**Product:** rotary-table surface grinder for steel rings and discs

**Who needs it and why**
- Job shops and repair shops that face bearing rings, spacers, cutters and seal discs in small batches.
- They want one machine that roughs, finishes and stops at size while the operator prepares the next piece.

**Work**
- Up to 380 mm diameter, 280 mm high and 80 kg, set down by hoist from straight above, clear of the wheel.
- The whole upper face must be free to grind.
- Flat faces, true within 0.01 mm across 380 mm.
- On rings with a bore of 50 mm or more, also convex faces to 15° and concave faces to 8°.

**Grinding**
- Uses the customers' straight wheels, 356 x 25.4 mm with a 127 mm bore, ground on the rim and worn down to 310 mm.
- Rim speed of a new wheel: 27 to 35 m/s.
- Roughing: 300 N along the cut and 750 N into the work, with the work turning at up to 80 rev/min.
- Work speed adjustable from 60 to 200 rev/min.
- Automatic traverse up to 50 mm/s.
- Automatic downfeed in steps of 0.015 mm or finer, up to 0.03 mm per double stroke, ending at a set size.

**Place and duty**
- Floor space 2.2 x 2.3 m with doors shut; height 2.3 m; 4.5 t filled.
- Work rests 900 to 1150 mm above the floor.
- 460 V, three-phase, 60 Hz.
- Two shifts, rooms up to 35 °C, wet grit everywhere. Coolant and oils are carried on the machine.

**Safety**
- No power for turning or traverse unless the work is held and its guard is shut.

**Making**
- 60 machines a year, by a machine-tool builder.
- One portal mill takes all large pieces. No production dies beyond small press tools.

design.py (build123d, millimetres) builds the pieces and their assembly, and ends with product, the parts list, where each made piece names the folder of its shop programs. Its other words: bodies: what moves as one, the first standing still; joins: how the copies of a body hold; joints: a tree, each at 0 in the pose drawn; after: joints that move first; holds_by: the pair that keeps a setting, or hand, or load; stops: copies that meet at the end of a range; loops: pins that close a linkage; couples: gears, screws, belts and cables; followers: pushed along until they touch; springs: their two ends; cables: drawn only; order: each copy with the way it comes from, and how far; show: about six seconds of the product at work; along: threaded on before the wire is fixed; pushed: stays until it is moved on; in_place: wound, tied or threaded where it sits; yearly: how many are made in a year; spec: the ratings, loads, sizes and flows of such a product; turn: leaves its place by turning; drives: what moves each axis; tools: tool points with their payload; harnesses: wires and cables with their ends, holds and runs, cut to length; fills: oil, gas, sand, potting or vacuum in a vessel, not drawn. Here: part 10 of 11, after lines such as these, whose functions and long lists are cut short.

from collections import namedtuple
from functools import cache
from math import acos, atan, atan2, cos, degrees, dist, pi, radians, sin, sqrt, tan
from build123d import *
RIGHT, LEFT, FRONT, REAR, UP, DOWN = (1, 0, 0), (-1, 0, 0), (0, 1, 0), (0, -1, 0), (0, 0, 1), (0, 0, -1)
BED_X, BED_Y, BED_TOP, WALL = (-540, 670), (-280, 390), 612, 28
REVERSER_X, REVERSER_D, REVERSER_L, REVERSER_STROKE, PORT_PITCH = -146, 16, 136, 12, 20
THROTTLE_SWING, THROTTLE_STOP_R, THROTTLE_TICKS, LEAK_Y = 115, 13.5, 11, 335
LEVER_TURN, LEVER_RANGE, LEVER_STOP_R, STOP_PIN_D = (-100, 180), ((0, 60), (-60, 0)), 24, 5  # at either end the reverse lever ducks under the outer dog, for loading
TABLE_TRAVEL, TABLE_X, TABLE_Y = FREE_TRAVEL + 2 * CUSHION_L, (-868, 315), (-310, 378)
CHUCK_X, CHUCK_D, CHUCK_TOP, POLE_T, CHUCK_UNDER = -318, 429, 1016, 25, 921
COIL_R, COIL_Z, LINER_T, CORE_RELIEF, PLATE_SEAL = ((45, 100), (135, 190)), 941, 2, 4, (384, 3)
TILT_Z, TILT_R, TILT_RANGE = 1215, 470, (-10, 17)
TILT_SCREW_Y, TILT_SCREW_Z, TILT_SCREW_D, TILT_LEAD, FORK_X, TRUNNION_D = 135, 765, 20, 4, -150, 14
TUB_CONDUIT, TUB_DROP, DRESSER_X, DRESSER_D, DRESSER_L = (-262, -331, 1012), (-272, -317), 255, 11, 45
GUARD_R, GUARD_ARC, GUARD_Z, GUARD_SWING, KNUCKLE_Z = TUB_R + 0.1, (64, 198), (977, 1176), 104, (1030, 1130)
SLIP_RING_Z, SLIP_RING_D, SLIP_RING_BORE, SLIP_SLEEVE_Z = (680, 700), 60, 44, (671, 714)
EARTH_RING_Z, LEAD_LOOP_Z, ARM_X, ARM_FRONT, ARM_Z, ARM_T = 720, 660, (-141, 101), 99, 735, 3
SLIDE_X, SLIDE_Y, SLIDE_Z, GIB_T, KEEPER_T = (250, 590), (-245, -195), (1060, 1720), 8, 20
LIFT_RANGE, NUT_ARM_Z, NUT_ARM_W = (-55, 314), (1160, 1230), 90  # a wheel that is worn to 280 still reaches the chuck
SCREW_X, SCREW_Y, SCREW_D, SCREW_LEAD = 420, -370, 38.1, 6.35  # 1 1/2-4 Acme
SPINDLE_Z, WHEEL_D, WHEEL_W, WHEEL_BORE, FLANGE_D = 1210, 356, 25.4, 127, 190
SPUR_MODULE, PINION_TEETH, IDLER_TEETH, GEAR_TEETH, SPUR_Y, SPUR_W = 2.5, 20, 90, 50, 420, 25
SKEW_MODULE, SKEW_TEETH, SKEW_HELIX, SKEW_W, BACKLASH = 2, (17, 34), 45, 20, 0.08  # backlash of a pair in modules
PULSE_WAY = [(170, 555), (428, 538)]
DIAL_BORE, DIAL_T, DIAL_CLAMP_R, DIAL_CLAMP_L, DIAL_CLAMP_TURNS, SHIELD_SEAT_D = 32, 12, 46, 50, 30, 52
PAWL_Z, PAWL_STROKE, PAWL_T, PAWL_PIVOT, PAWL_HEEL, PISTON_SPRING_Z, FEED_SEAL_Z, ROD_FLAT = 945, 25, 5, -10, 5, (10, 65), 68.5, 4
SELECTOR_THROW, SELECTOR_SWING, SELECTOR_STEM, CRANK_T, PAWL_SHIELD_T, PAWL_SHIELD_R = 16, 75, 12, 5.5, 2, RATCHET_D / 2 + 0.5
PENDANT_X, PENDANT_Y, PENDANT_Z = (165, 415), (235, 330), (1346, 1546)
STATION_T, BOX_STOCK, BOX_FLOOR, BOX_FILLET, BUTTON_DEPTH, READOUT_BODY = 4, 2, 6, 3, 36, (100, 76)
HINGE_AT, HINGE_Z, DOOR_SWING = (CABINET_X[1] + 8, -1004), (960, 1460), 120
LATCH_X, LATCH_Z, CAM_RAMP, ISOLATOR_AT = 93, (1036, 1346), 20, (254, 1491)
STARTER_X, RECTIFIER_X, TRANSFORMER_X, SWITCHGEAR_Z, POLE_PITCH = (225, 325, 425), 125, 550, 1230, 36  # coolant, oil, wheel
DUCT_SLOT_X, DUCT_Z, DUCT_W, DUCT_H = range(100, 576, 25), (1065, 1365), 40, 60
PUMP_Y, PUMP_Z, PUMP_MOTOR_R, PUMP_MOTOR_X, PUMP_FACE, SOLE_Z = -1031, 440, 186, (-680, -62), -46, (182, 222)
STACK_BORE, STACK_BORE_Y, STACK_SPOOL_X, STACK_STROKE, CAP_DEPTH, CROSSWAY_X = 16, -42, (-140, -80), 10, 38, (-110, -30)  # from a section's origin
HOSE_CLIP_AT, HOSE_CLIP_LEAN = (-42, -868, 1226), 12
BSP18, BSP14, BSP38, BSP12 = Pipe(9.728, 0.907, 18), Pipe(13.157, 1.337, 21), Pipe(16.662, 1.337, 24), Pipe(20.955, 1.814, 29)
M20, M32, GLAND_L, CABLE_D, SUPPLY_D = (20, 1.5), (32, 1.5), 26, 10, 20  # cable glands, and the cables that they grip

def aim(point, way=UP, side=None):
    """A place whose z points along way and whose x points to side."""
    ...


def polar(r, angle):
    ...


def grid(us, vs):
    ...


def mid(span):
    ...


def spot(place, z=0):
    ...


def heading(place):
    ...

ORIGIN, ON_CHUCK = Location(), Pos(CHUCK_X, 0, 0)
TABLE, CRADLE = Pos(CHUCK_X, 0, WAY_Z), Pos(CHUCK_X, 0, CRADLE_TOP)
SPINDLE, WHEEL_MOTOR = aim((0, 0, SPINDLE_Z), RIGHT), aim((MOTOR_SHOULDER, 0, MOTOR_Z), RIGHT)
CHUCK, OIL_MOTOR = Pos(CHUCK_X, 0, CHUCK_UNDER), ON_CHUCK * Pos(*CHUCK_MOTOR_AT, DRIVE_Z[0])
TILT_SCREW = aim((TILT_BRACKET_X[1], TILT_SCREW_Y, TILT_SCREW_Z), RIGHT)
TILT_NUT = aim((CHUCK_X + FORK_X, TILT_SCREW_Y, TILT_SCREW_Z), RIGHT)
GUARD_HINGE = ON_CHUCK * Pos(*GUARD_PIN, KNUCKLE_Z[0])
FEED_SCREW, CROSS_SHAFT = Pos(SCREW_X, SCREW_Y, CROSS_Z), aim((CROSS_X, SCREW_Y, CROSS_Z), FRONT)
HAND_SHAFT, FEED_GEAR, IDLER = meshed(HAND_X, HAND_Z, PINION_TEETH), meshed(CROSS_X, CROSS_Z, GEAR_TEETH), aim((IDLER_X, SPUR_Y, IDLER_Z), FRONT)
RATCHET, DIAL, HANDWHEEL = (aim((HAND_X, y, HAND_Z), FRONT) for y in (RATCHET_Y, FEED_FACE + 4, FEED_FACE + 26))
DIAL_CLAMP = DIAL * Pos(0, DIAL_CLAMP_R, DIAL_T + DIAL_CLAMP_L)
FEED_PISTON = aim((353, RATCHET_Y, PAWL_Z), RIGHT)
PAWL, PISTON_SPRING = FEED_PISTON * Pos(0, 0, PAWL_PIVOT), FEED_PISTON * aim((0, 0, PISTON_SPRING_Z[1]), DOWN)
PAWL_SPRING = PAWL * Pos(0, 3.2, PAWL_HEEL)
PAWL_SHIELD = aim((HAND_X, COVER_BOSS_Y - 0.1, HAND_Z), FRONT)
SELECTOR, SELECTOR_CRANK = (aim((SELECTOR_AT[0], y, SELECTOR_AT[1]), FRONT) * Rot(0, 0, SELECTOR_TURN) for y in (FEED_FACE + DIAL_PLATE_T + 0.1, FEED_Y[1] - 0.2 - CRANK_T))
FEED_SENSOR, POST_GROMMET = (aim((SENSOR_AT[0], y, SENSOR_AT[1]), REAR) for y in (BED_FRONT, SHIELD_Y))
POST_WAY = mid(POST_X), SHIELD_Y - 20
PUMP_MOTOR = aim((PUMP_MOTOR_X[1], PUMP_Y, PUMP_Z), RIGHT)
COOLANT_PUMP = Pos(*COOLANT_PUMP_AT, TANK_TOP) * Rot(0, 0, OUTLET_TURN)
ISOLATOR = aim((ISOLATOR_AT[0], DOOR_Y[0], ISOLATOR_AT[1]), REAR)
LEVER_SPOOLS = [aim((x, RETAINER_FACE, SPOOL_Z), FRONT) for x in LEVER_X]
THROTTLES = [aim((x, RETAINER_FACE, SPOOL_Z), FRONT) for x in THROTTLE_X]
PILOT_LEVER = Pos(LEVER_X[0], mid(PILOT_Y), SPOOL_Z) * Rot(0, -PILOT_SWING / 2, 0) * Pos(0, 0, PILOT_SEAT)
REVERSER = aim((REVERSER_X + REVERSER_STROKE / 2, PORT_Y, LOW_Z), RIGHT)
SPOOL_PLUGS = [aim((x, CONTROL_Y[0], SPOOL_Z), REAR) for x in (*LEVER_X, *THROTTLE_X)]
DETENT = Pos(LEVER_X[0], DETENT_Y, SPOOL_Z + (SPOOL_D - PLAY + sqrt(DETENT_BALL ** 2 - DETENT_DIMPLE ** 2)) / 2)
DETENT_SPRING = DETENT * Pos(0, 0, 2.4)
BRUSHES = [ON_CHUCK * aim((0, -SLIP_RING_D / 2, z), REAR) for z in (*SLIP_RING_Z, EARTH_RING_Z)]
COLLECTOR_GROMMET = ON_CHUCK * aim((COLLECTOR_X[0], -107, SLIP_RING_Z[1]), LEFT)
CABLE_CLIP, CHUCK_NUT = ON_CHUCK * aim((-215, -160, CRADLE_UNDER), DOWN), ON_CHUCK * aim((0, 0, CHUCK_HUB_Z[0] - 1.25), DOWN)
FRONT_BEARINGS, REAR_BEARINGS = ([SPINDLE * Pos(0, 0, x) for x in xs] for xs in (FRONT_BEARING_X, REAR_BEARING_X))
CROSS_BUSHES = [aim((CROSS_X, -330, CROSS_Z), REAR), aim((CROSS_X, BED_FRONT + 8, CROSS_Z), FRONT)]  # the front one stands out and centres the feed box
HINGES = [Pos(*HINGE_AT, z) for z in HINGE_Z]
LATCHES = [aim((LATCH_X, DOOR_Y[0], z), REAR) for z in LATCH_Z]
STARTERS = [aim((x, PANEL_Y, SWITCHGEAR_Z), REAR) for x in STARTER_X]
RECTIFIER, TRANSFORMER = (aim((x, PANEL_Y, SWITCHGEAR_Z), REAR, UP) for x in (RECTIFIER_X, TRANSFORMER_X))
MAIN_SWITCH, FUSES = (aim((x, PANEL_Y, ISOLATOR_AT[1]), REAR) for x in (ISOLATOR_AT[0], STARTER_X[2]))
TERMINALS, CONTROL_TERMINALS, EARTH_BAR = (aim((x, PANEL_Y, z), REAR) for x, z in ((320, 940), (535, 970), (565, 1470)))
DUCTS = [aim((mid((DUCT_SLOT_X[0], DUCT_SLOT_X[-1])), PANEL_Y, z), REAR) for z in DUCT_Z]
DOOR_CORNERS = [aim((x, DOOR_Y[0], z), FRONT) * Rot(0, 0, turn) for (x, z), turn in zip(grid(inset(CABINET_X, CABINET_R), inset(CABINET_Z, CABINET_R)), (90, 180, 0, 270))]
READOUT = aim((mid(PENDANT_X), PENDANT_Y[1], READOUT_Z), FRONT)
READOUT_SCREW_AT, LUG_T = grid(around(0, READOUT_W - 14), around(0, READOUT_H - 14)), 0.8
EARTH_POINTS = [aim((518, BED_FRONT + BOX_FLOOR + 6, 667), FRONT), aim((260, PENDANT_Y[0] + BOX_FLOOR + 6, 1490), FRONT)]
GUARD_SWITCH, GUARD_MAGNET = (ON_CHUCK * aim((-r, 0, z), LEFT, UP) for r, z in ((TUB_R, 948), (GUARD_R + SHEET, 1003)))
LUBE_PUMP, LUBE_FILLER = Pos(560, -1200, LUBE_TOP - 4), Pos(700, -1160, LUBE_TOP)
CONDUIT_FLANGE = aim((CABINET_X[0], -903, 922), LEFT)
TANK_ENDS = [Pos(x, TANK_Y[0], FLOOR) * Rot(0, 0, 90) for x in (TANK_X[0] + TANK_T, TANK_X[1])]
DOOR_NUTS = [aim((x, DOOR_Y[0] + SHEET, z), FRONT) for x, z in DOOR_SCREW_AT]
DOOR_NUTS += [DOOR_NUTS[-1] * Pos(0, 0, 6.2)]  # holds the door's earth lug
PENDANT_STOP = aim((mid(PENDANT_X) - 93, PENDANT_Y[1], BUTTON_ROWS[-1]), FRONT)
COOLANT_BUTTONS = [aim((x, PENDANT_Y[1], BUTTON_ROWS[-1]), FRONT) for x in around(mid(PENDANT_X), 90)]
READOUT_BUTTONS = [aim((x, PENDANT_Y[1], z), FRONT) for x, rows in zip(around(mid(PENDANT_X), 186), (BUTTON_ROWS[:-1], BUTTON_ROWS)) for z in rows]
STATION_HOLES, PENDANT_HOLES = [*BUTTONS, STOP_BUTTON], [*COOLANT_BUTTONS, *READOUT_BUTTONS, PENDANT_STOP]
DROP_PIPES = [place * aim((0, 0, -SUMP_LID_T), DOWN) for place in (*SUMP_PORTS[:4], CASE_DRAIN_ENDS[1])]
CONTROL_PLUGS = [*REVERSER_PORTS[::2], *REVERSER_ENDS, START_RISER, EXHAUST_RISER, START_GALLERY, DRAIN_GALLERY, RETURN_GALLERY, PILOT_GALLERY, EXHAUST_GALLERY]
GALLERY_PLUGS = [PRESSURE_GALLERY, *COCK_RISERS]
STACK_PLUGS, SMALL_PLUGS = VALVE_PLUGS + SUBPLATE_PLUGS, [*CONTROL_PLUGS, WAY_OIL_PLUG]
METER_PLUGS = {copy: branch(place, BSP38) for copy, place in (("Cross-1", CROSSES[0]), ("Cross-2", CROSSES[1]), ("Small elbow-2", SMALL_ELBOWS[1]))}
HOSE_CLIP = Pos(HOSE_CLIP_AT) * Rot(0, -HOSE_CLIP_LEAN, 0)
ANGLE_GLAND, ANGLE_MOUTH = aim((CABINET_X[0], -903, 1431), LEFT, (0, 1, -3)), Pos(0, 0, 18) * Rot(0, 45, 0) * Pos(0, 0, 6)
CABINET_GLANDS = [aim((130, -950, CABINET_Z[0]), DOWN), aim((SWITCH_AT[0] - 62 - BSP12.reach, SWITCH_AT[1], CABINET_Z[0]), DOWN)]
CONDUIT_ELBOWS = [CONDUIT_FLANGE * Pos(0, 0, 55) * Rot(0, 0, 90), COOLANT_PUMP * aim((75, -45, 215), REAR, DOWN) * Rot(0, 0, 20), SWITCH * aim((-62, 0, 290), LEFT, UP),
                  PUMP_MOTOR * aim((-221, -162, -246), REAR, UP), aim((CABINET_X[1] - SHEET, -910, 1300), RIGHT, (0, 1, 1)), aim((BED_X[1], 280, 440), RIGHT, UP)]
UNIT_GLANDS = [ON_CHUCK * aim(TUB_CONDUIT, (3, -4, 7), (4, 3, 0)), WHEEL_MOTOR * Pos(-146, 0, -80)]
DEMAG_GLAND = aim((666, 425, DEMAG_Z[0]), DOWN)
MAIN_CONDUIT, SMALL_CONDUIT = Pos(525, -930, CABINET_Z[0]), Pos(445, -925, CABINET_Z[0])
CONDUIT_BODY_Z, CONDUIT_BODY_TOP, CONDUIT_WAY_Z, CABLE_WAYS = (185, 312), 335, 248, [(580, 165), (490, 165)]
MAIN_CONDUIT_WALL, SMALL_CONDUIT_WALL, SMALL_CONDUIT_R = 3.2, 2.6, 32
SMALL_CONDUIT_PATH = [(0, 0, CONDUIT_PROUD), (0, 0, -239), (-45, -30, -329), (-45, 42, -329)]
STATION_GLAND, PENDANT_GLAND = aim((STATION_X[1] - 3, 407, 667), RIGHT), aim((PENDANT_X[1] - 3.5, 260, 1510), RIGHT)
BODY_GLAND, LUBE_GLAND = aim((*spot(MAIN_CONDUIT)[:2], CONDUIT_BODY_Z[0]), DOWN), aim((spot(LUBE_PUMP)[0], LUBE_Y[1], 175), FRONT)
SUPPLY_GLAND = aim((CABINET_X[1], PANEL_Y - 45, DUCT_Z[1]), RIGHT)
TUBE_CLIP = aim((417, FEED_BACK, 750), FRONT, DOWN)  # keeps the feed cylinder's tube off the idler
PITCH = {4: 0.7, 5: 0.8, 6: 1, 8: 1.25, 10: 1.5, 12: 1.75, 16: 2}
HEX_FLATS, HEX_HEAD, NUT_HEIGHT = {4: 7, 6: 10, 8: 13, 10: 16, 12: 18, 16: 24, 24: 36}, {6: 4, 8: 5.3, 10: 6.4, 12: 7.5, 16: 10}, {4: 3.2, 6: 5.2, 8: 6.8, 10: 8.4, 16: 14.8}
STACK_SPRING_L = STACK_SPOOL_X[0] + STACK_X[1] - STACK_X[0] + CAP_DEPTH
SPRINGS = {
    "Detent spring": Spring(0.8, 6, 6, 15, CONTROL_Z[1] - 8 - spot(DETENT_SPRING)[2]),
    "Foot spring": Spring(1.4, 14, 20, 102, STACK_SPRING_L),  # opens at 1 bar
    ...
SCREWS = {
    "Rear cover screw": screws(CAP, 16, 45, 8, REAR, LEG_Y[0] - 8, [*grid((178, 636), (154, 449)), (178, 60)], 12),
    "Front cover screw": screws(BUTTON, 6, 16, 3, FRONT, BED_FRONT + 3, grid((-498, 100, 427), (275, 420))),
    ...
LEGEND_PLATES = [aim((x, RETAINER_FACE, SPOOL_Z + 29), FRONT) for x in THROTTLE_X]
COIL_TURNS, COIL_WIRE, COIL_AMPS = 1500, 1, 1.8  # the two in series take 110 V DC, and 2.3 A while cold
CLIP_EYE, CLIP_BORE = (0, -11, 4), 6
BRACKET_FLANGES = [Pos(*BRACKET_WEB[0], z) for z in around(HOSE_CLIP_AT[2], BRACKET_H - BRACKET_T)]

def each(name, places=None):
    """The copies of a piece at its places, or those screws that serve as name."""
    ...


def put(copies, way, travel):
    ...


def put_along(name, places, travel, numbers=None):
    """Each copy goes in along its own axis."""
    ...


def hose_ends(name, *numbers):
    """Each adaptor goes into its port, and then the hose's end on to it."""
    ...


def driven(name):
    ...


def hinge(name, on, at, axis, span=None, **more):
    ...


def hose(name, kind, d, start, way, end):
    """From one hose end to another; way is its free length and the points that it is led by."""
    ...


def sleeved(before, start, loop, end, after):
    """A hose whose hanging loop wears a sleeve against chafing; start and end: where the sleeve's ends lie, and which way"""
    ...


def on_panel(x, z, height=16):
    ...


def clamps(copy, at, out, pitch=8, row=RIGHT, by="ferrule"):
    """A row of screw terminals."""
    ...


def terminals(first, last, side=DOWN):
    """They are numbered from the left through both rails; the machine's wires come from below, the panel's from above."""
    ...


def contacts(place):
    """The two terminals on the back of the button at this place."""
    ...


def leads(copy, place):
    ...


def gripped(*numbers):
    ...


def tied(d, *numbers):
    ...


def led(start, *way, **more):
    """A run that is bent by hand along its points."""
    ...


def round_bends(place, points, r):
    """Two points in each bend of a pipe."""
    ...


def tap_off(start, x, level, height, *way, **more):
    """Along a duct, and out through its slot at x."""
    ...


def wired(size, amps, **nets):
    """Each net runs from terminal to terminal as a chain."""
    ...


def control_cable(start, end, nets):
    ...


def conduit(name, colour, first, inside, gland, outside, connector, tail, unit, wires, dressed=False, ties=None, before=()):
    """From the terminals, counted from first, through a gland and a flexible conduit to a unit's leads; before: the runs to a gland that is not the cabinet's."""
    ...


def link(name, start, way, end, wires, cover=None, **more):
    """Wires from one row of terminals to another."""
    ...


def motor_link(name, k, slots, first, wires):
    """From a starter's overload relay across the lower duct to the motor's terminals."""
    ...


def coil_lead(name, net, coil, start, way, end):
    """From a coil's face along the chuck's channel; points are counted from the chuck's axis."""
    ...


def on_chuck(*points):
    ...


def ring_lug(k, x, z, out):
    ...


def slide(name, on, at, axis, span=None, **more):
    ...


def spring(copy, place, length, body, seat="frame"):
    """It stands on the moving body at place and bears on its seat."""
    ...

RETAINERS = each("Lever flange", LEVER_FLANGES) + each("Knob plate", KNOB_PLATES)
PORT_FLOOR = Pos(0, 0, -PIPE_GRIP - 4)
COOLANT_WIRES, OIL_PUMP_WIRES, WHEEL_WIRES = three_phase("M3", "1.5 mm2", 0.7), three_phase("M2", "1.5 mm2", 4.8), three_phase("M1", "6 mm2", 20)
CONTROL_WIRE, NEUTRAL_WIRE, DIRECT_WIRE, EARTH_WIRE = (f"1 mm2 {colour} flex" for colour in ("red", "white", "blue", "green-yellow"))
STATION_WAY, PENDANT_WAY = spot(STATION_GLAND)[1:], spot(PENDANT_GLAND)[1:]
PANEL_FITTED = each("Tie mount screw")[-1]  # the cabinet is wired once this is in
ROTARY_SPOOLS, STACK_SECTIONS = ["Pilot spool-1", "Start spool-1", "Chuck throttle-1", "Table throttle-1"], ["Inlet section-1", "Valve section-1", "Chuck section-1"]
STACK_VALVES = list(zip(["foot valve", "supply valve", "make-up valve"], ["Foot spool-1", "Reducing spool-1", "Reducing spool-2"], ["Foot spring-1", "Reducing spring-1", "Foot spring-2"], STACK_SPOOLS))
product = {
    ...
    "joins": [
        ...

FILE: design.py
        ["Splash flange-1", "Splash guard-1", "weld"],
        ["Feed box bush-1", "Feed box-1", "press"],
        *[[copy, "Feed box-1", "press"] for copy in each("Feed cover dowel")],
        *[[copy, "Cross shaft-1", "press"] for copy in each("Feed gear pin")],
        *[[copy, "Feed piston-1", "press"] for copy in each("Pawl pin")],
        ["Feed cover bush-1", "Feed cover-1", "press"],
        [*each("Guide pin"), "Feed cylinder-1", "press"],
        [*each("Lifter pin"), "Feed cover-1", "press"],
        [*each("Crank pin"), "Selector crank-1", "press"],
        ["Selector crank-1", "Feed selector-1", "press"],
        ["Oil tube-1", "Oil cup-1", "solder"],
        *[[copy, "Handwheel shaft-1", "press"] for copy in each("Handwheel pin")],
        ["Tall cover front-1", "Tall cover-1", "weld"],
        ["Tall cover foot-1", "Tall cover-1", "weld"],
        ["Tall cover top-1", "Tall cover-1", "weld"],
        *[[copy, "Wheel spindle-1", "press"] for copy in each("Front bearing inner", FRONT_BEARINGS)],
        *[[copy, "Wheel spindle-1", "press"] for copy in each("Rear bearing inner", REAR_BEARINGS)],
        ["Hood band-1", "Hood back-1", "weld"],
        ["Nozzle bracket-1", "Hood band-1", "weld"],
        ["Guard knuckle-1", "Chuck guard-1", "weld"],
        ["End guard-1", "End plate-1", "weld"],
        ["Demagnetiser foot-1", "End guard-1", "weld"],
        ["Post plate-1", "Pendant post-1", "weld"],
        ["Reservoir-1", "Floor pan-1", "rests"],
        *[[copy, "Reservoir lid-1", "weld"] for copy in each("Drop pipe", DROP_PIPES)],
        ["Pipe collar-1", "Suction pipe-1", "press"],  # stretched on
        ["Tank shell-1", "Floor pan-1", "rests"],
        *[[copy, "Tank shell-1", "weld"] for copy in each("Tank end", TANK_ENDS)],
        ["Tank baffle-1", "Tank shell-1", "weld"],
        ["Tank socket-1", "Tank shell-1", "weld"],
        ["Tank deck-1", "Tank shell-1", "weld"],
        *[["Tank lid-1", copy, "rests"] for copy in each("Tank end", TANK_ENDS)],
        ["Funnel-1", "Tank lid-1", "weld"],
        ["Lubricator shell-1", "Floor pan-1", "rests"],
        *[[copy, "Lubricator shell-1", "weld"] for copy in ("Lubricator end-1", "Lubricator back-1")],
        ["Lubricator block-1", "Lubricator lid-1", "weld"],
        ["Lubricator plate-1", "Lubricator lid-1", "glue"],
        *[[*pair, "press"] for pair in zip(each("Meter plug", METER_PLUGS), METER_PLUGS)],
        *[[*pair, "snap"] for pair in zip(each("Duct cover", DUCTS), each("Wiring duct", DUCTS))],
        ["Latch wall-1", "Cabinet wall-1", "weld"],
        *[[copy, wall, "weld"] for copy in ("Cabinet back-1", "Cabinet frame-1") for wall in ("Cabinet wall-1", "Latch wall-1")],
        ["Hose bracket-1", "Latch wall-1", "weld"],
        *[[copy, "Hose bracket-1", "weld"] for copy in each("Bracket flange", BRACKET_FLANGES)],
        ["Door gasket-1", "Cabinet frame-1", "glue"],
        ["Main conduit bush-1", "Main conduit-1", "press"],
        ["Small conduit bush-1", "Small conduit-1", "press"],
        *[[copy, "Cabinet door-1", "weld"] for copy in each("Door corner", DOOR_CORNERS)],
        ["Lock tab-1", "Cabinet door-1", "weld"],
        *[[copy, "Cabinet wall-1", "weld"] for copy in each("Fixed hinge", HINGES)],
        *[[copy, "Cabinet door-1", "weld"] for copy in each("Door hinge", HINGES)],
        *[[*pair, "press"] for pair in zip(each("Hinge pin"), each("Fixed hinge", HINGES))],
    ],
    "joints": [
        slide("table", "frame", spot(TABLE), RIGHT, [0, TABLE_TRAVEL]),
        {"name": "lift", "type": "slide", "on": "frame", "moves": "slide", "at": [SCREW_X, mid(SLIDE_Y), SPINDLE_Z], "axis": UP, "range": LIFT_RANGE, "holds_by": ["Feed screw-1", "Feed nut-1"]},
        {"name": "tilt", "type": "hinge", "on": "table", "moves": "cradle", "at": [CHUCK_X, 0, TILT_Z], "axis": REAR, "range": TILT_RANGE, "after": {"lift": 250}},  # its screw sets it and two shoes clamp it
        slide("tilt nut", "table", spot(TILT_NUT), RIGHT),
        slide("feed piston", "frame", spot(FEED_PISTON), LEFT, [0, PAWL_STROKE]),
        hinge("pawl", "feed piston", spot(PAWL), REAR, [-8, 16]),
        hinge("feed selector", "frame", spot(SELECTOR), FRONT, [-SELECTOR_SWING, SELECTOR_SWING], holds_by=["Selector seal-1", "Feed cover-1"]),
        hinge("pawl shield", "frame", spot(PAWL_SHIELD), FRONT),
        hinge("tilt screw", "table", spot(TILT_SCREW), RIGHT),
        hinge("chuck", "cradle", spot(CHUCK), UP),
        hinge("oil motor", "cradle", spot(OIL_MOTOR), UP),
        hinge("spindle", "slide", spot(SPINDLE), RIGHT),
        hinge("wheel motor", "slide", spot(WHEEL_MOTOR), RIGHT),
        hinge("feed screw", "frame", spot(FEED_SCREW), UP),
        hinge("cross shaft", "frame", spot(CROSS_SHAFT), FRONT),
        hinge("idler", "frame", spot(IDLER), FRONT),
        hinge("handwheel", "frame", spot(HAND_SHAFT), FRONT),
        hinge("dial clamp", "handwheel", spot(DIAL_CLAMP), FRONT, [0, 360 * DIAL_CLAMP_TURNS], type="screw", pitch=PITCH[10], comes_out=True),
        hinge("dial", "handwheel", spot(DIAL), FRONT, after={"dial clamp": 180}, holds_by=["Handwheel knob-1", "Dial-1"]),
        hinge("oil pump", "frame", spot(PUMP_MOTOR), RIGHT),
        hinge("coolant pump", "frame", spot(COOLANT_PUMP), UP),
        hinge("chuck guard", "cradle", spot(GUARD_HINGE), UP, [0, GUARD_SWING], lifts_off=True),  # the catch's magnet holds it shut
        hinge("reverse lever", "frame", spot(LEVER_SPOOLS[0]), FRONT, LEVER_RANGE[0], holds_by=["Detent ball-1", "Pilot spool-1"]),  # between its ends the seal's drag holds it
        hinge("start lever", "frame", spot(LEVER_SPOOLS[1]), FRONT, LEVER_RANGE[1], holds_by=["Spool seal-2", "Control valve-1"]),
        hinge("chuck throttle", "frame", spot(THROTTLES[0]), FRONT, [-THROTTLE_SWING, 0], holds_by=["Spool seal-3", "Control valve-1"]),
        hinge("table throttle", "frame", spot(THROTTLES[1]), FRONT, [-THROTTLE_SWING, 0], holds_by=["Spool seal-4", "Control valve-1"]),
        slide("detent", "frame", spot(DETENT), UP, [0, 1]),
        slide("reversing valve", "frame", spot(REVERSER), LEFT, [0, REVERSER_STROKE], holds_by="load"),
        *[slide(valve, "frame", spot(place), LEFT, [0, STACK_STROKE], holds_by="load") for valve, _, _, place in STACK_VALVES],
        hinge("door", "frame", spot(HINGES[0]), UP, [0, DOOR_SWING], after={"lower latch": 90, "upper latch": 90}),
        hinge("lower latch", "door", spot(LATCHES[0]), REAR, [0, 90]),
        hinge("upper latch", "door", spot(LATCHES[1]), REAR, [0, 90]),
        hinge("isolator", "door", spot(ISOLATOR), REAR, [0, 90], holds_by=["Handle mount-1", "Isolator handle-1"]),
        hinge("isolator shaft", "frame", spot(MAIN_SWITCH), REAR, [0, 90], holds_by=["Isolator-1", "Isolator shaft-1"]),
    ],
    "stops": [
        {"joint": "table", "at": 0, "between": ["Piston-1", "Rod cap-1"]},
        {"joint": "table", "at": TABLE_TRAVEL, "between": ["Piston-1", "Blind cap-1"]},
        {"joint": "feed piston", "at": 0, "between": ["Feed piston-1", "Feed cylinder plug-1"]},
        {"joint": "feed piston", "at": PAWL_STROKE, "between": ["Feed piston-1", "Feed cylinder-1"]},
        *[{"joint": "lift", "at": end, "between": ["Wheel slide-1", "Column-1"]} for end in LIFT_RANGE],
        *[{"joint": "tilt", "at": end, "between": ["Tilt nut-1", stop]} for end, stop in zip(TILT_RANGE, ("Tilt screw-1", "Jack nut-9"))],
        {"joint": "reversing valve", "at": 0, "between": ["Reversing spool-1", "Control valve-1"]},
        {"joint": "reversing valve", "at": REVERSER_STROKE, "between": ["Reversing spool-1", "Drain plug-3"]},
        *[{"joint": valve, "at": at, "between": [spool, stop]} for k, (valve, spool, _, _) in enumerate(STACK_VALVES) for at, stop in ((0, STACK_SECTIONS[k]), (STACK_STROKE, f"Spool cap-{k + 1}"))],
    ],
    "loops": [
        {"between": ["cradle", "tilt nut"], "type": "slot", "at": spot(TILT_NUT), "axis": FRONT, "along": UP},
        {"between": ["pawl shield", "feed selector"], "type": "slot", "at": spot(SCREWS["Crank pin"].places[0], 2), "axis": FRONT, "along": heading(SELECTOR * Rot(0, 90, 0))},
    ],
    "springs": [
        spring("Piston spring-1", PISTON_SPRING, SPRINGS["Piston spring"].fitted, "feed piston"),
        spring("Pawl spring-1", PAWL_SPRING, SPRINGS["Pawl spring"].fitted, "pawl", "feed piston"),
        spring("Detent spring-1", DETENT_SPRING, SPRINGS["Detent spring"].fitted, "detent"),
        *[spring(copy, place, STACK_SPRING_L, valve) for valve, _, copy, place in STACK_VALVES],
    ],
    "followers": [
        {"joint": "reverse lever", "between": ["Pilot lever-1", "Dog-1", "Dog-2"], "pushed": True},
        {"joint": "detent", "between": ["Detent ball-1", "Pilot spool-1"], "toward": -1},
        {"joint": "pawl", "between": ["Pawl-1", "Ratchet-1", "Pawl shield-1", *each("Lifter pin")], "toward": 1},  # it also turns the ratchet on, and so lowers the slide
        {"joint": "isolator shaft", "between": ["Isolator shaft-1", "Isolator handle-1"], "pushed": True},
    ],

    "couples": [
        {"follows": "tilt screw", "drive": "tilt nut", "ratio": -360 / TILT_LEAD, "between": ["Tilt screw-1", "Tilt nut-1"]},
        {"follows": "feed screw", "drive": "lift", "ratio": -360 / SCREW_LEAD, "between": ["Feed screw-1", "Feed nut-1"]},
        {"follows": "cross shaft", "drive": "feed screw", "ratio": -SKEW_TEETH[1] / SKEW_TEETH[0], "between": ["Cross pinion-1", "Screw gear-1"]},
        {"follows": "idler", "drive": "cross shaft", "ratio": -GEAR_TEETH / IDLER_TEETH, "between": ["Idler gear-1", "Feed gear-1"]},
        {"follows": "handwheel", "drive": "idler", "ratio": -IDLER_TEETH / PINION_TEETH, "between": ["Handwheel shaft-1", "Idler gear-1"]},
        {"follows": "oil motor", "drive": "chuck", "between": ["Oil motor pulley-1", "Chuck pulley-1"], "belt": "Chuck belt-1"},
        {"follows": "wheel motor", "drive": "spindle", "between": ["Motor pulley-1", "Spindle pulley-1"], "belt": "Wheel belt-1"},
    ],
    "drives": [
        {"joint": "table", "by": ["Barrel-1", "Piston-1"], "rated": 2700, "peak": 3700, "speed": 61, "brake": False},  # 20 bar on the ring and on the bore, less the return's
        {"joint": "feed piston", "by": ["Feed cylinder-1", "Feed piston-1"], "rated": 760, "peak": 800, "speed": 50, "brake": False},  # 20 bar less spring and seal, at the speed that the restrictor sets; the handwheel raises the slide
        {"joint": "spindle", "by": ["Wheel motor-1", "Wheel motor shaft-1"], "rated": 65, "peak": 150, "speed": 1640 * 6, "brake": False},
        # Rated at top speed: 33 bar on the motor, 17 l/min and 3 for the table at 56 bar, 2.2 kW at the pump's shaft. The same power gives the peak, 81 bar on the motor, up to 100 rpm.
        {"joint": "chuck", "by": ["Oil motor-1", "Oil motor shaft-1"], "rated": 30, "peak": 75, "speed": 225 * 6, "brake": False},
        {"joint": "oil pump", "by": ["Pump motor-1", "Pump motor shaft-1"], "rated": 18, "peak": 40, "speed": 1160 * 6, "brake": False},
        {"joint": "coolant pump", "by": ["Coolant pump-1", "Coolant impeller-1"], "rated": 0.69, "peak": 1.5, "speed": 3450 * 6, "brake": False},
    ],
    "tools": [{"on": "Pole plate-1", "at": [CHUCK_X, 0, CHUCK_TOP], "payload_kg": 100}],
    # Supply 460 V, three-phase, 60 Hz, 27 A (harness Supply): isolator, fuses of 40 A (Phase), then a starter with breaker and overload relay (Feeders) for each of
    #   the wheel motor (20 A), the oil pump (4.8 A) and the coolant pump (0.7 A), whose conduits bear their names.
    # Transformer, 115 V, 6 A, X1 and X2 (Control, Stations): readout, demagnetiser, rectifier, and through both stop buttons RUN, which feeds the way-oil pump and all coils.
    #   Oil pump: RUN, guard switch and the chuck controller's current relay (Chuck, Guard switch), SAFE, start button or holding contact, K2.
    #   Wheel: RUN, its stop button, WHEEL, start button or holding contact, HOLD1, way-oil pressure switch, HOLD2.
    #   Coolant: HOLD2, its stop button, COOL, start button or holding contact, K3.
    # Rectifier, 110 V DC, 1.8 A: demagnetiser, chuck controller (Demagnetiser, Chuck), brushes, slip rings, the two coils; a third brush and ring earth the chuck.
    # Oil, up to 24 l/min as drawn off: the pump holds 22 bar more than the chuck motor's feed (Load signal), 105 at most; the relief valve opens at 115. The pump's leak oil goes straight to the reservoir (Case drain).
    #   Chuck: start cock (Control supply), chuck throttle, which so always has the same drop (Chuck line), motor.
    #   Table and feed: start cock (Table supply), reducing valve, 20 bar (Table feed), pilot and reversing spool, cylinders. Way oil, 1.5 bar. Coolant, 30 l/min, set at its cock.
    "harnesses": [
        {"name": "Supply", "after": PANEL_FITTED,
         "ends": {"mains": {"by": "open", "at": spot(SUPPLY_GLAND, 90), "out": LEFT}, "strip": {"by": "strip", "at": spot(SUPPLY_GLAND, -362), "along": LEFT},
                  "isolator": clamps("Isolator-1", spot(MAIN_SWITCH * Pos(0, -45, 45)), DOWN, 20), "earth": clamps("Earth bar-1", spot(EARTH_BAR * Pos(25, -6, 7)), DOWN)},
         "holds": {"gland": {"by": "Supply gland-1", "at": spot(SUPPLY_GLAND, 18), "along": RIGHT}, **tied(6, 6)},
         "runs": [["mains", 72, "gland"], {"via": ["gland", 380, "strip"], "in": "Wiring duct-2"}, tap_off("strip", 250, 1, 45, "isolator", cover="yellow sleeve"),
                  tap_off("strip", 275, 1, 45, on_panel(275, 1398, 45), on_panel(310, 1398, 14), "tie 6",
                          0, on_panel(372, 1398, 14), on_panel(398, 1398, 45), on_panel(590, 1398, 45), on_panel(590, 1425, 7), "earth")],
         "cables": [{"kind": "4x10 mains cable 600 V", "d": SUPPLY_D, "from": "mains", "to": "strip",
                     "cores": [*([f"L{k}", str(k), str(k), "black", 27] for k in (1, 2, 3)), ["PE", "4", "4", "green-yellow", 0]]}],
         "wires": [*([f"L{k}", f"strip.{k}", f"isolator.{k}", "10 mm2 black flex", 27] for k in (1, 2, 3)), ["PE", "strip.4", "earth.1", "10 mm2 green-yellow flex", 0]]},
        *[link(f"Phase {2 + k}", clamps("Isolator-1", spot(MAIN_SWITCH * Pos(20 * k, 45, 18)), UP),
               [on_panel(x, 1578 - 10 * k, 18) for x in (ISOLATOR_AT[0] + 20 * k, STARTER_X[2] - POLE_PITCH * k)],
               clamps("Fuse block-1", spot(FUSES * Pos(-POLE_PITCH * k, 52, 18)), UP), [(f"1L{2 + k}", "10 mm2 black flex", 27)]) for k in (-1, 0, 1)],
        {"name": "Feeders", "after": PANEL_FITTED,
         "ends": {"fuses": {"on": "Fuse block-1", "by": "ferrule", "at": spot(FUSES * Pos(0, -52, 20)), "out": DOWN,
                            "pins": {f"{2 + k}{way}": spot(FUSES * Pos(x - POLE_PITCH * k, -52, z)) for k in (-1, 0, 1) for way, (x, z) in enumerate(grid((-5, 5), (15, 25)), 1)}},
                  **{f"starter{k}": clamps(f"Starter-{k}", spot(place * Pos(0, 70, 20)), UP, 14) for k, place in enumerate(STARTERS, 1)},
                  "transformer": clamps("Transformer-1", spot(TRANSFORMER * Pos(55, 0, 20)), UP, 14)},
         "holds": {"a": {"at": on_panel(STARTER_X[2], DUCT_Z[1] + 14, 20), "along": DOWN}, "b": {"at": on_panel(350, DUCT_Z[1], 20), "along": LEFT}},
         "runs": [led("fuses", "a"), led("a", "starter3"), tap_off("a", 418, 1, 20, "b"), tap_off("b", STARTER_X[1], 1, 20, "starter2"), tap_off("b", STARTER_X[0], 1, 20, "starter1"),
                  tap_off("a", 432, 1, 20, on_panel(TRANSFORMER_X, DUCT_Z[1], 20), "transformer")],
         "wires": [*([f"2L{k}", f"fuses.{k}{n}", f"starter{n}.{k}", f"{size} mm2 black flex", amps] for n, size, amps in ((1, 4, 0.7), (2, 4, 4.8), (3, 6, 20)) for k in (1, 2, 3)),
                   *([f"2L{k}", f"fuses.{k}4", f"transformer.{k}", "4 mm2 black flex", 1.6] for k in (1, 2))]},
        motor_link("Coolant starter", 1, (225, 275, 275), 6, COOLANT_WIRES),
        motor_link("Oil pump starter", 2, (325, 325, 325), 10, OIL_PUMP_WIRES),
        motor_link("Wheel starter", 3, (425, 425, 425), 17, WHEEL_WIRES),
        link("Rail earth", clamps("Earth bar-1", spot(EARTH_BAR * Pos(-25, -6, 7)), DOWN),
             [on_panel(540, 1415, 9), on_panel(480, 1415, 9), on_panel(480, 1300, 9), "tie 5", 0, on_panel(480, 1160, 8), on_panel(480, 1030, 8), on_panel(415, 1005, 12)],
             terminals(20, 20, UP), [("PE", "6 mm2 green-yellow flex", 0)], holds=tied(5, 5)),
        {"name": "Door earth",
         "ends": {"bar": clamps("Earth bar-1", spot(EARTH_BAR * Pos(0, 6, 7)), UP), "door": {"on": "Door nut-3", "by": "ring M6", "at": spot(DOOR_NUTS[2], NUT_HEIGHT[6]), "out": DOWN, "row": FRONT}},
         "holds": tied(5, 7),
         "runs": [led("bar", "tie 7"), ["tie 7", 370, (565, -915, 1565), (565, -950, 1490), (580, -1000, 1430), "door"]], "wires": [["PE", "bar.1", "door.1", "6 mm2 green-yellow flex", 0]]},
        {"name": "Control", "after": PANEL_FITTED,
         "ends": {"rectifier": clamps("Rectifier-1", spot(RECTIFIER * Pos(-45, 0, 18)), DOWN), "transformer": clamps("Transformer-1", spot(TRANSFORMER * Pos(-55, 0, 18)), DOWN),
                  **{name: clamps(f"Starter-{k + 1}", spot(STARTERS[k] * Pos(0, -70, 18)), DOWN) for k, name in enumerate(("coolant", "oil", "wheel"))},  # holding contact, coil
                  "chuck": terminals(1, 5, UP), "switch": terminals(14, 15, UP), "demag": terminals(21, 27, UP), "station": terminals(28, 34, UP), "pendant": terminals(35, 44, UP)},
         "holds": {hold: {"at": on_panel(x, DUCT_Z[0], 18), "along": RIGHT} for hold, x in zip("abcd", (275, 375, 450, 505))},
         "runs": [*(led(*pair, **{"in": "Wiring duct-1"}) for pair in ("ab", "bc", "cd")),
                  *(tap_off(hold, x, 0, 18, end) for hold, x, end in zip("aabcd", (RECTIFIER_X, *STARTER_X, TRANSFORMER_X), ("rectifier", "coolant", "oil", "wheel", "transformer"))),
                  *(tap_off(hold, x, 0, 18, on_panel(x, DUCT_Z[0] - 26, 20), end) for hold, x, end in zip("abcdd", (250, 350, 475, 525, 575), ("chuck", "switch", "demag", "station", "pendant")))],
         "wires": [*wired(CONTROL_WIRE, 3, X1="rectifier.1 transformer.1 demag.1 pendant.1"), *wired(NEUTRAL_WIRE, 3, X2="rectifier.2 transformer.2 demag.2 pendant.2"),
                   *wired(NEUTRAL_WIRE, 1, X2="transformer.4 pendant.9 wheel.4 oil.4 coolant.4"),
                   *wired(CONTROL_WIRE, 1, STOP="pendant.4 station.1", RUN="pendant.8 station.2 chuck.3", SAFE="station.3 chuck.4 oil.1", K2="station.4 oil.2", WHEEL="station.5 wheel.1",
                          HOLD1="station.6 wheel.2 switch.1", HOLD2="switch.2 wheel.3 pendant.5", COOL="pendant.6 coolant.1", K3="pendant.7 coolant.2"),
                   *wired(CONTROL_WIRE, 1, K2="station.4 oil.3", K3="pendant.7 coolant.3"),
                   *wired(DIRECT_WIRE, COIL_AMPS, DC_PLUS="rectifier.3 demag.4", DC_MINUS="rectifier.4 demag.5", CHUCK_PLUS="demag.6 chuck.1", CHUCK_MINUS="demag.7 chuck.2"),
                   *wired(EARTH_WIRE, 0, PE="chuck.5 demag.3 station.7 pendant.3 transformer.3 pendant.10")]},
        {"name": "Stations", "after": each("Earth screw")[0],
         "ends": {"s": terminals(28, 34), "p": terminals(35, 41), "l": terminals(42, 44), "pump": leads("Lubricator pump-1", LUBE_PUMP * aim((0, 45, -26), FRONT)),
                  "station": {"by": "strip", "at": spot(STATION_GLAND, -18), "along": LEFT}, "pendant": {"by": "strip", "at": spot(PENDANT_GLAND, -18), "along": LEFT},
                  **dict(zip(("oil", "wheel", "off", "stop", "dry", "wet", "halt"), map(contacts, (*STATION_HOLES, *COOLANT_BUTTONS, PENDANT_STOP)))),
                  "readout": clamps("Readout-1", spot(READOUT * Pos(0, -28, -BUTTON_DEPTH)), REAR, by="screw"),
                  "earth3": {"on": "Pendant plate-1", "by": "ring M4", "at": spot(READOUT * Pos(*READOUT_SCREW_AT[0], -STATION_T)), "out": RIGHT, "row": REAR},
                  **{f"earth{k}": {"on": box, "by": "ring M4", "at": spot(place), "out": RIGHT, "row": FRONT} for k, box, place in zip((1, 2), ("Button box-1", "Pendant box-1"), EARTH_POINTS)}},
         "holds": {"top": {"at": spot(MAIN_CONDUIT, 20), "along": DOWN}, "body": {"at": spot(BODY_GLAND, -115), "along": DOWN}, "bed": {"at": (560, 20, 200), "along": [0, 2, 1]},
                   "a": {"at": (562, *STATION_WAY), "along": LEFT}, "b": {"at": (315, *PENDANT_WAY), "along": LEFT}, **gripped(1, 2, 3, 4, 5, 6), **tied(CABLE_D, 2, 3, 9)},
         "runs": [["s", 117, "top"], ["p", 127, "top"], ["l", 145, "top"], ["top", 555, "body"],
                  ["body", 136, "gland 5", 265, (530, -950, 90), (550, -1010, 130), "gland 6", 72, "pump"],
                  ["body", 1045, (525, -918, 262), (525, -880, CONDUIT_WAY_Z), (550, -620, 150), (580, -266, 160), "bed"],
                  ["bed", 495, (540, 250, 350), (620, 335, 400), "gland 1", 375, (745, 350, 460), (740, 395, 600), "gland 3", 36, "station"],
                  ["bed", 400, (550, 160, 340), (620, 220, 400), "gland 2", 285, (745, 220, 450), (700, 220, 550), "tie 2", 91, "tie 9", 91, "tie 3",
                   840, (680, 235, 1100), (560, 255, 1450), "gland 4", 36, "pendant"],
                  led("station", "a"), led("a", (544, 403, 667), "earth1"), led("pendant", "b"), led("b", (300, 248, 1490), "earth2"), led("b", (290, 262, 1490), (290, 266, 1466), "readout"),
                  led("b", (290, 275, 1497), (288, 322, 1485), "earth3"),
                  *(led("a", spot(place, -53), end) for place, end in zip(STATION_HOLES, ("oil", "wheel", "off", "stop"))),
                  *(led("b", spot(place, -70), end) for place, end in zip((*COOLANT_BUTTONS, PENDANT_STOP), ("dry", "wet", "halt")))],
         "cables": [control_cable("s", "station", ("STOP", "RUN", "SAFE", "K2", "WHEEL", "HOLD1", "PE")), control_cable("p", "pendant", ("X1", "X2", "PE", "STOP", "HOLD2", "COOL", "K3")),
                    control_cable("l", "pump", ("RUN", "X2", "PE"))],
         "wires": [*wired(CONTROL_WIRE, 1, STOP="station.1 stop.1", RUN="station.2 stop.2 off.1", SAFE="station.3 oil.1", K2="station.4 oil.2", WHEEL="station.5 off.2 wheel.1", HOLD1="station.6 wheel.2"),
                   *wired(CONTROL_WIRE, 1, X1="pendant.1 readout.1 halt.1", STOP="pendant.4 halt.2", HOLD2="pendant.5 dry.1", COOL="pendant.6 wet.1 dry.2", K3="pendant.7 wet.2"),
                   *wired(NEUTRAL_WIRE, 1, X2="pendant.2 readout.2"), *wired(EARTH_WIRE, 0, PE="station.7 earth1.1"), *wired(EARTH_WIRE, 0, PE="pendant.3 earth2.1 earth3.1")]},
        *[link(f"Readout key {k + 1}", contacts(place), [spot(place, -54), spot(key, -54)], clamps("Readout-1", spot(key, -BUTTON_DEPTH), REAR, 5, by="screw"),
               [(f"KEY{k + 1}", "0.5 mm2 blue flex", 0.01), ("KEYS", "0.5 mm2 white flex", 0.01)], after=each("Readout screw")[0])
          for k, place in enumerate(READOUT_BUTTONS) for key in [READOUT * Pos((READOUT.inverse() * place).position * 0.38)]],
        {"name": "Feed sensor", "after": each("Earth screw")[0],
         "ends": {"sensor": leads("Feed sensor-1", FEED_SENSOR * Pos(0, 0, 16)), "readout": clamps("Readout-1", spot(READOUT * Pos(0, 8, -BUTTON_DEPTH)), REAR, 5, by="screw")},
         "runs": [["sensor", 665, spot(POST_GROMMET), (*POST_WAY, 960), (*POST_WAY, PENDANT_Z[0]), (287, 255, 1395), "readout"]],
         "cables": [{"kind": "4x0.25 screened cable", "d": 4.8, "from": "sensor", "to": "readout",
                     "cores": [[net, str(k), str(k), colour, 0.02] for k, (net, colour) in enumerate((("+24V", "brown"), ("B", "white"), ("0V", "blue"), ("A", "black")), 1)]}]},
        link("Guard switch", leads("Guard switch-1", GUARD_SWITCH * aim((-26, 0, 7), LEFT)), on_chuck((-297, 0, 895), (-370, -146, 895)),
             leads("Chuck controller-1", ON_CHUCK * aim((-370, -146, 960), DOWN)), [("RUN", CONTROL_WIRE, 0.3), ("GUARD", CONTROL_WIRE, 0.3)], "grey sleeve"),
        conduit("Demagnetiser", "grey", 21, [spot(CONDUIT_ELBOWS[5], BSP12.reach)], "Connector-8",
                [480, (722, 310, 640), (715, 385, 770)], "Connector-9", [], leads("Demagnetiser-1", DEMAG_GLAND * PORT_FLOOR),
                [("X1", CONTROL_WIRE, 2.6), ("X2", NEUTRAL_WIRE, 2.6), ("PE", EARTH_WIRE, 0), *((net, DIRECT_WIRE, COIL_AMPS) for net in ("DC+", "DC-", "CHUCK+", "CHUCK-"))],
                ties={"leg": {"at": spot(SMALL_CONDUIT * aim(SMALL_CONDUIT_PATH[-1], FRONT), 15), "along": FRONT}, "bed": {"at": spot(CONDUIT_ELBOWS[5], -WALL - 10), "along": RIGHT}},
                before=[led("rail", (484, -892, 910), spot(SMALL_CONDUIT, 45), *round_bends(SMALL_CONDUIT, SMALL_CONDUIT_PATH, SMALL_CONDUIT_R), "leg", **{"in": "Small conduit-1"}),
                        {"via": ["leg", 1700, (440, -720, 330), (490, -550, 140), (490, -266, 148), (480, 100, 140), (480, 270, 320), "bed"], "cover": "grey conduit 12"}]),
        conduit("Chuck", "grey", 1, [(245, -895, 880), (170, -884, 895), on_panel(76, 1000, 15), "tie 8", 0, on_panel(76, 1110, 15), (55, -944, 1220), "tie 1",
                                     0, (54, -942, 1345), (72, -903, 1395), spot(ANGLE_GLAND, -37), spot(ANGLE_GLAND, 18)],
                "Angle connector-1", [958, (-120, -800, 1270), (-205, -680, 1160), (-320, -560, 1110), (-470, -430, 1095)], "Connector-1",
                [spot(UNIT_GLANDS[0], -30), spot(ON_CHUCK * Pos(*TUB_DROP, 895)), (-636, -306, 895), (-636, -266, 985)], leads("Chuck controller-1", ON_CHUCK * aim((-334, -266, 985), RIGHT)),
                [("CHUCK+", DIRECT_WIRE, COIL_AMPS), ("CHUCK-", DIRECT_WIRE, COIL_AMPS), ("RUN", CONTROL_WIRE, 0.3), ("SAFE", CONTROL_WIRE, 0.3), ("PE", EARTH_WIRE, 0)], ties=tied(7, 1, 8)),
        conduit("Coolant pump", "grey", 6, [(290, -895, 865), (150, -900, 870), spot(CONDUIT_FLANGE, -35), spot(CONDUIT_ELBOWS[0], BSP12.reach)], "Connector-3",
                [1445, (-50, -895, 785), (-90, -850, 570), (-300, -815, 400), (-690, -790, 400), (-770, -770, 480), (-845, -740, 600)], "Connector-4",
                [spot(CONDUIT_ELBOWS[1], BSP12.reach)], leads("Coolant pump-1", CONDUIT_ELBOWS[1] * PORT_FLOOR), COOLANT_WIRES),
        conduit("Oil pump", "white", 10, [(330, -925, 870), spot(CABINET_GLANDS[0], -55)], "Connector-10",
                [0, (130, -950, 700), (160, -1005, 460), (160, -1075, 280), (140, -1150, 170), (90, -1215, 110), (20, -1245, 85), (-50, -1250, 95), (-125, -1250, 145), (-215, -1252, 235)], "Connector-6",
                [spot(CONDUIT_ELBOWS[3], BSP12.reach)], leads("Pump motor-1", CONDUIT_ELBOWS[3] * PORT_FLOOR), OIL_PUMP_WIRES, dressed=True),
        conduit("Pressure switch", "grey", 14, [(365, -950, 855), spot(CABINET_GLANDS[1], -32)], "Connector-11", [72], "Connector-5",
                [spot(CONDUIT_ELBOWS[2], BSP12.reach)], leads("Pressure switch-1", CONDUIT_ELBOWS[2] * PORT_FLOOR), [("HOLD1", CONTROL_WIRE, 1), ("HOLD2", CONTROL_WIRE, 1), ("PE", EARTH_WIRE, 0)]),
        conduit("Wheel motor", "black", 17, [on_panel(400, 862, 21), on_panel(618, 862, 18), "tie 4", 0, on_panel(618, 1180, 19), on_panel(620, 1250, 44), spot(CONDUIT_ELBOWS[4], -40), spot(CONDUIT_ELBOWS[4], BSP12.reach)],
                "Connector-7", [1130, (705, -680, 1540), (735, -430, 1640), (735, -240, 1560), (640, -155, 1455)], "Connector-2",
                [], leads("Wheel motor-1", UNIT_GLANDS[1] * PORT_FLOOR), WHEEL_WIRES, ties=tied(12, 4)),
        hose("Chuck motor feed", "black rubber hose 25x13", 25, "Hose end-1", [1175, (-625, -555, 645), (-705, -585, 720), (-665, -610, 805), (-525, -635, 860), (-180, -665, 912), (-60, -675, 885)], "Hose end-3"),
        hose("Relief line", "black rubber hose 27x13", 27, "Hose end-5", [1170, (-790, -625, 745), (-780, -610, 855), (-690, -590, 915), (-525, -575, 940), (-235, -585, 945), (-100, -600, 905)], "Hose end-2"),
        hose("Chuck motor return", "black rubber hose 25x13", 25, "Hose end-6", [920, (-420, -410, 380), (-280, -410, 240)], "Hose end-12"),
        hose("Pump line", "black rubber hose 25x13", 25, "Hose end-7", [385, (56, -790, 415), (44, -690, 415)], "Hose end-9"),
        hose("Stack return", "black rubber hose 25x13", 25, "Hose end-10", [305, (-258, -560, 620), (-190, -558, 682)], "Hose end-8"),
        hose("Stack drain", "black rubber hose 25x13", 25, "Hose end-4", [545, (-240, -700, 555), (-400, -705, 480)], "Hose end-11"),
        hose("Coolant", "black rubber hose 25x16", 25, "Coolant hose end-1",
             [1215, (-425, -775, 525), (-255, -800, 525), (-90, -830, 605), (-10, -855, 785), (-8, -862, 1000), "clip",
              1332, (-75, -770, 1450), (-90, -475, 1620), (-50, -100, 1670)], "Bent hose end-1")
        | {"holds": {"clip": {"by": "Hose clip-1", "at": HOSE_CLIP_AT, "along": heading(HOSE_CLIP)}}},
        hose("Chuck drive oil", "white rubber hose 17x10", 17, "Small hose end-4",
             [748, (335, -1140, 430), (260, -1100, 515), (85, -1000, 585), (-90, -905, 590), "tie", 740, (-362, -730, 565), (-330, -570, 620)], "Small hose end-6")
        | {"holds": {"tie": {"by": "tape", "on": "Pump motor-1", "at": spot(PUMP_MOTOR * Pos(*polar(PUMP_MOTOR_R + 7, 42), -108)), "along": [-1, 0.3, -0.1]}}},
        hose("Column oil", "black rubber hose 18x10", 18, "Small hose end-1", [], "Small hose end-8")
        | sleeved([125, (180, -1220, 226)], ((148, -1270, 210), (-1, -2, -1)), [310, (124, -1310, 170), (104, -1312, 112), (96, -1280, 62), (104, -1230, 28)], ((126, -1176, 14), (3, 5, 0)),
                  [645, (174, -1100, 26), (188, -1024, 74), (156, -968, 140), (96, -935, 200), (28, -900, 245), (2, -858, 282), (22, -815, 318)]),
        hose("Way oil", "black rubber hose 18x10", 18, "Small hose end-2", [], "Small hose end-7")
        | sleeved([208, (180, -1148, 210), (156, -1166, 160)], ((128, -1176, 84), (-1, 0, -4)), [168, (115, -1145, 30)], ((104, -1055, 14), FRONT),
                  [935, (102, -845, 50), (92, -640, 170), (65, -525, 340), (44, -420, 485)]),
        hose("Switch oil", "black rubber hose 16x8", 16, "Small hose end-3", [], "Small hose end-5")
        | sleeved([122, (170, -1074, 222)], ((148, -1100, 180), (-1, -2, -5)), [215, (164, -1104, 92)], ((240, -1036, 36), (1, 1, 0)), [360, (313, -960, 87), (364, -968, 193)]),
        hose("Table in", "black rubber hose 16x10", 16, "Oil line end-6", [625, (-172, 110, 430), (-250, 55, 320), (-420, 10, 330)], "Oil line end-1"),
        hose("Table out", "black rubber hose 16x10", 16, "Oil line end-7", [410, (-120, 115, 445), (-100, 65, 345)], "Oil line end-2"),
        hose("Control supply", "black rubber hose 21x13", 21, "Hose end-13", [1250, (335, -580, 530), (290, -266, 385), (250, -10, 320), (147, 35, 300), (35, 80, 400)], "Hose end-15"),
        hose("Chuck line", "black rubber hose 21x13", 21, "Hose end-14", [1415, (345, -635, 560), (290, -470, 390), (255, -266, 350), (225, -30, 290), (100, 15, 285), (-35, 75, 400)], "Hose end-16"),
        hose("Control return", "black rubber hose 16x10", 16, "Oil line end-3", [1250, (295, -670, 520), (230, -400, 420), (230, -266, 400), (225, 20, 360), (147, 80, 355), (62, 115, 450)], "Oil line end-8"),
        hose("Table supply", "black rubber hose 16x10", 16, "Oil line end-4", [1350, (295, -530, 610), (268, -266, 425), (255, 50, 350), (147, 110, 320), (-10, 270, 330)], "Oil line end-9"),
        hose("Table feed", "black rubber hose 16x10", 16, "Oil line end-5", [1630, (345, -710, 540), (250, -520, 385), (215, -266, 365), (205, 30, 320), (147, 80, 272), (-100, 250, 290)], "Oil line end-10"),
        hose("Pilot drain", "black nylon hose 6x4", 6, "Tube fitting-7", [890, (-146, 100, 505), (-120, -100, 430), (-10, -266, 390), (-5, -430, 330)], "Tube fitting-8"),
        hose("Load signal", "black braided nylon hose 6x2", 6, "Tube fitting-9", [410, (100, -805, 560), (95, -830, 420), (72, -890, 355)], "Tube fitting-10"),
        hose("Case drain", "black nylon hose 6x4", 6, "Tube fitting-11", [360, (-40, -810, 385)], "Tube fitting-12"),
        hose("Feed pulse", "black nylon hose 6x4", 6, "Tube fitting-1",
             [975, (-20, 165, 570), (100, 160, 565), (147, *PULSE_WAY[0]), (380, 240, 490), (428, 380, 538), (428, 450, 585), "clip", 165], "Tube fitting-2")
        | {"after": each("Feed cylinder screw")[0], "holds": {"clip": {"by": "Cable clip-2", "at": spot(TUBE_CLIP * Pos(CLIP_EYE)), "along": UP}}},
        hose("Lubricator feed", "black nylon hose 6x4", 6, "Tube fitting-3", [120], "Tube fitting-4") | {"after": "Tube fitting-4"},
        hose("Column way oil", "black nylon hose 6x4", 6, "Tube fitting-5", [2030, (250, -850, 400), (260, -700, 560), (260, -610, 690), (330, -640, 1210), (440, -505, 1400), (611, -440, 1440), (690, -340, 1520)], "Tube fitting-6")
        | {"after": "Tube fitting-6"},
        # The coils lie in series; their leads pass down the spindle to the slip rings
        coil_lead("Inner coil lead", "MAGNET+", "Inner coil-1", aim((-COIL_R[0][0] - 2.5, 0, 980), RIGHT), [0, (-3, 0, 980), (-3, 0, LEAD_LOOP_Z), (-26, 0, LEAD_LOOP_Z)], ring_lug(0, -26, -6, DOWN)),
        coil_lead("Coil link", "MAGNET", "Inner coil-1", aim((COIL_R[0][1] - 2.5, 2, 977), RIGHT), [0],
                  {"on": "Outer coil-1", "by": "lead", "at": on_chuck((COIL_R[1][0] + 2.5, 2, 977))[0], "out": LEFT}),
        coil_lead("Outer coil lead", "MAGNET-", "Outer coil-1", aim((COIL_R[1][0] + 2.5, -2, 983), LEFT), [0, (122, -2, 983), (106, -2, 988), (3, -2, 988), (3, 0, LEAD_LOOP_Z), (19.5, 0, LEAD_LOOP_Z)],
                  ring_lug(1, SLIP_RING_BORE / 2, -2, (-1, 0, -2))),
        {"name": "Brushes", "after": each("Controller screw")[0],
         "ends": {"controller": {"on": "Chuck controller-1", "by": "lead", "at": on_chuck((-350, -150, 960))[0], "out": DOWN},
                  **{f"brush{k}": {"on": f"Brush-{k}", "by": "spade 4.8", "at": spot(place, 46), "out": REAR} for k, place in enumerate(BRUSHES, 1)}},
         "holds": {"clip": {"by": "Cable clip-1", "at": spot(CABLE_CLIP * Pos(CLIP_EYE)), "along": RIGHT},
                   "grommet": {"by": "Grommet-2", "at": spot(COLLECTOR_GROMMET, 1.5), "along": RIGHT}},
         "runs": [{"via": ["controller", 0, *on_chuck((-350, -150, 880), (-300, -150, 841)), "clip", 0, *on_chuck((-182, -150, 841), (-172, -107, 712), (-100, -107, 700)), "grommet"],
                   "cover": "grey sleeve", "dressed": True},
                  ["grommet", 72, "brush1"], ["grommet", 66, "brush2"], ["grommet", 72, "brush3"]],
         "wires": [["MAGNET+", "controller.1", "brush1.1", "1.5 mm2 blue flex", COIL_AMPS], ["MAGNET-", "controller.2", "brush2.1", "1.5 mm2 white flex", COIL_AMPS],
                   ["PE", "controller.3", "brush3.1", "1.5 mm2 green-yellow flex", 0]]},
    ],
    "order": [
        # Pan, base and control valve
        {"put": ["Floor pan-1"]},
        put("Base-1", UP, 100),
        put("Screw bush-1", UP, 150),
        *put_along("Cross shaft bush", CROSS_BUSHES, 30),
        {"group": "control valve", "steps": [
            {"put": ["Control valve-1"]},
            put("Reversing spool-1", LEFT, 170),
            put("Drain plug-3", LEFT, 15),
            *put_along("Control plug", CONTROL_PLUGS, 15),
            *put_along("Spool plug", SPOOL_PLUGS, 15),
            *put_along("Valve plug", STACK_PLUGS + GALLERY_PLUGS, 15)[len(STACK_PLUGS):],
            *[step for k, spool in enumerate(ROTARY_SPOOLS) for step in (
                {"group": f"spool {k + 1}", "steps": [{"put": [spool]}, put(f"Spool seal-{k + 1}", REAR, 115)]},
                put(f"@spool {k + 1}", FRONT, 160))],
            put("Detent ball-1", UP, 35),
            put("Detent spring-1", UP, 30),
            *driven("Detent screw"),
            *hose_ends("Oil line end", 6, 7, 8),
            *hose_ends("Hose end", 15, 16),
            put("Feed restrictor-1", REAR, 15),
            put(["Tube fitting-1", "Tube fitting-7"], REAR, 15),
        ]},
        put("@control valve", FRONT, 210),
        *driven("Control valve screw"),
        *hose_ends("Oil line end", 9, 10),
        {"put": ["Pilot lever-1"], "path": [[18 * c for c in heading(PILOT_LEVER)], [0, 0, 120]]},
        put(each("Control plug", SMALL_PLUGS)[-1], FRONT, 15),
        put(RETAINERS, FRONT, 50),
        *driven("Lever flange screw"),
        *driven("Knob plate screw"),
        put(each("Legend plate", LEGEND_PLATES), FRONT, 10),
        *driven("Lever stop pin"),
        *driven("Throttle stop pin"),
        put(each("Throttle knob", THROTTLES), FRONT, 40),
        put("Reverse hub-1", FRONT, 40),
        put("Start hub-1", FRONT, 40),
        *driven("Lever pin"),
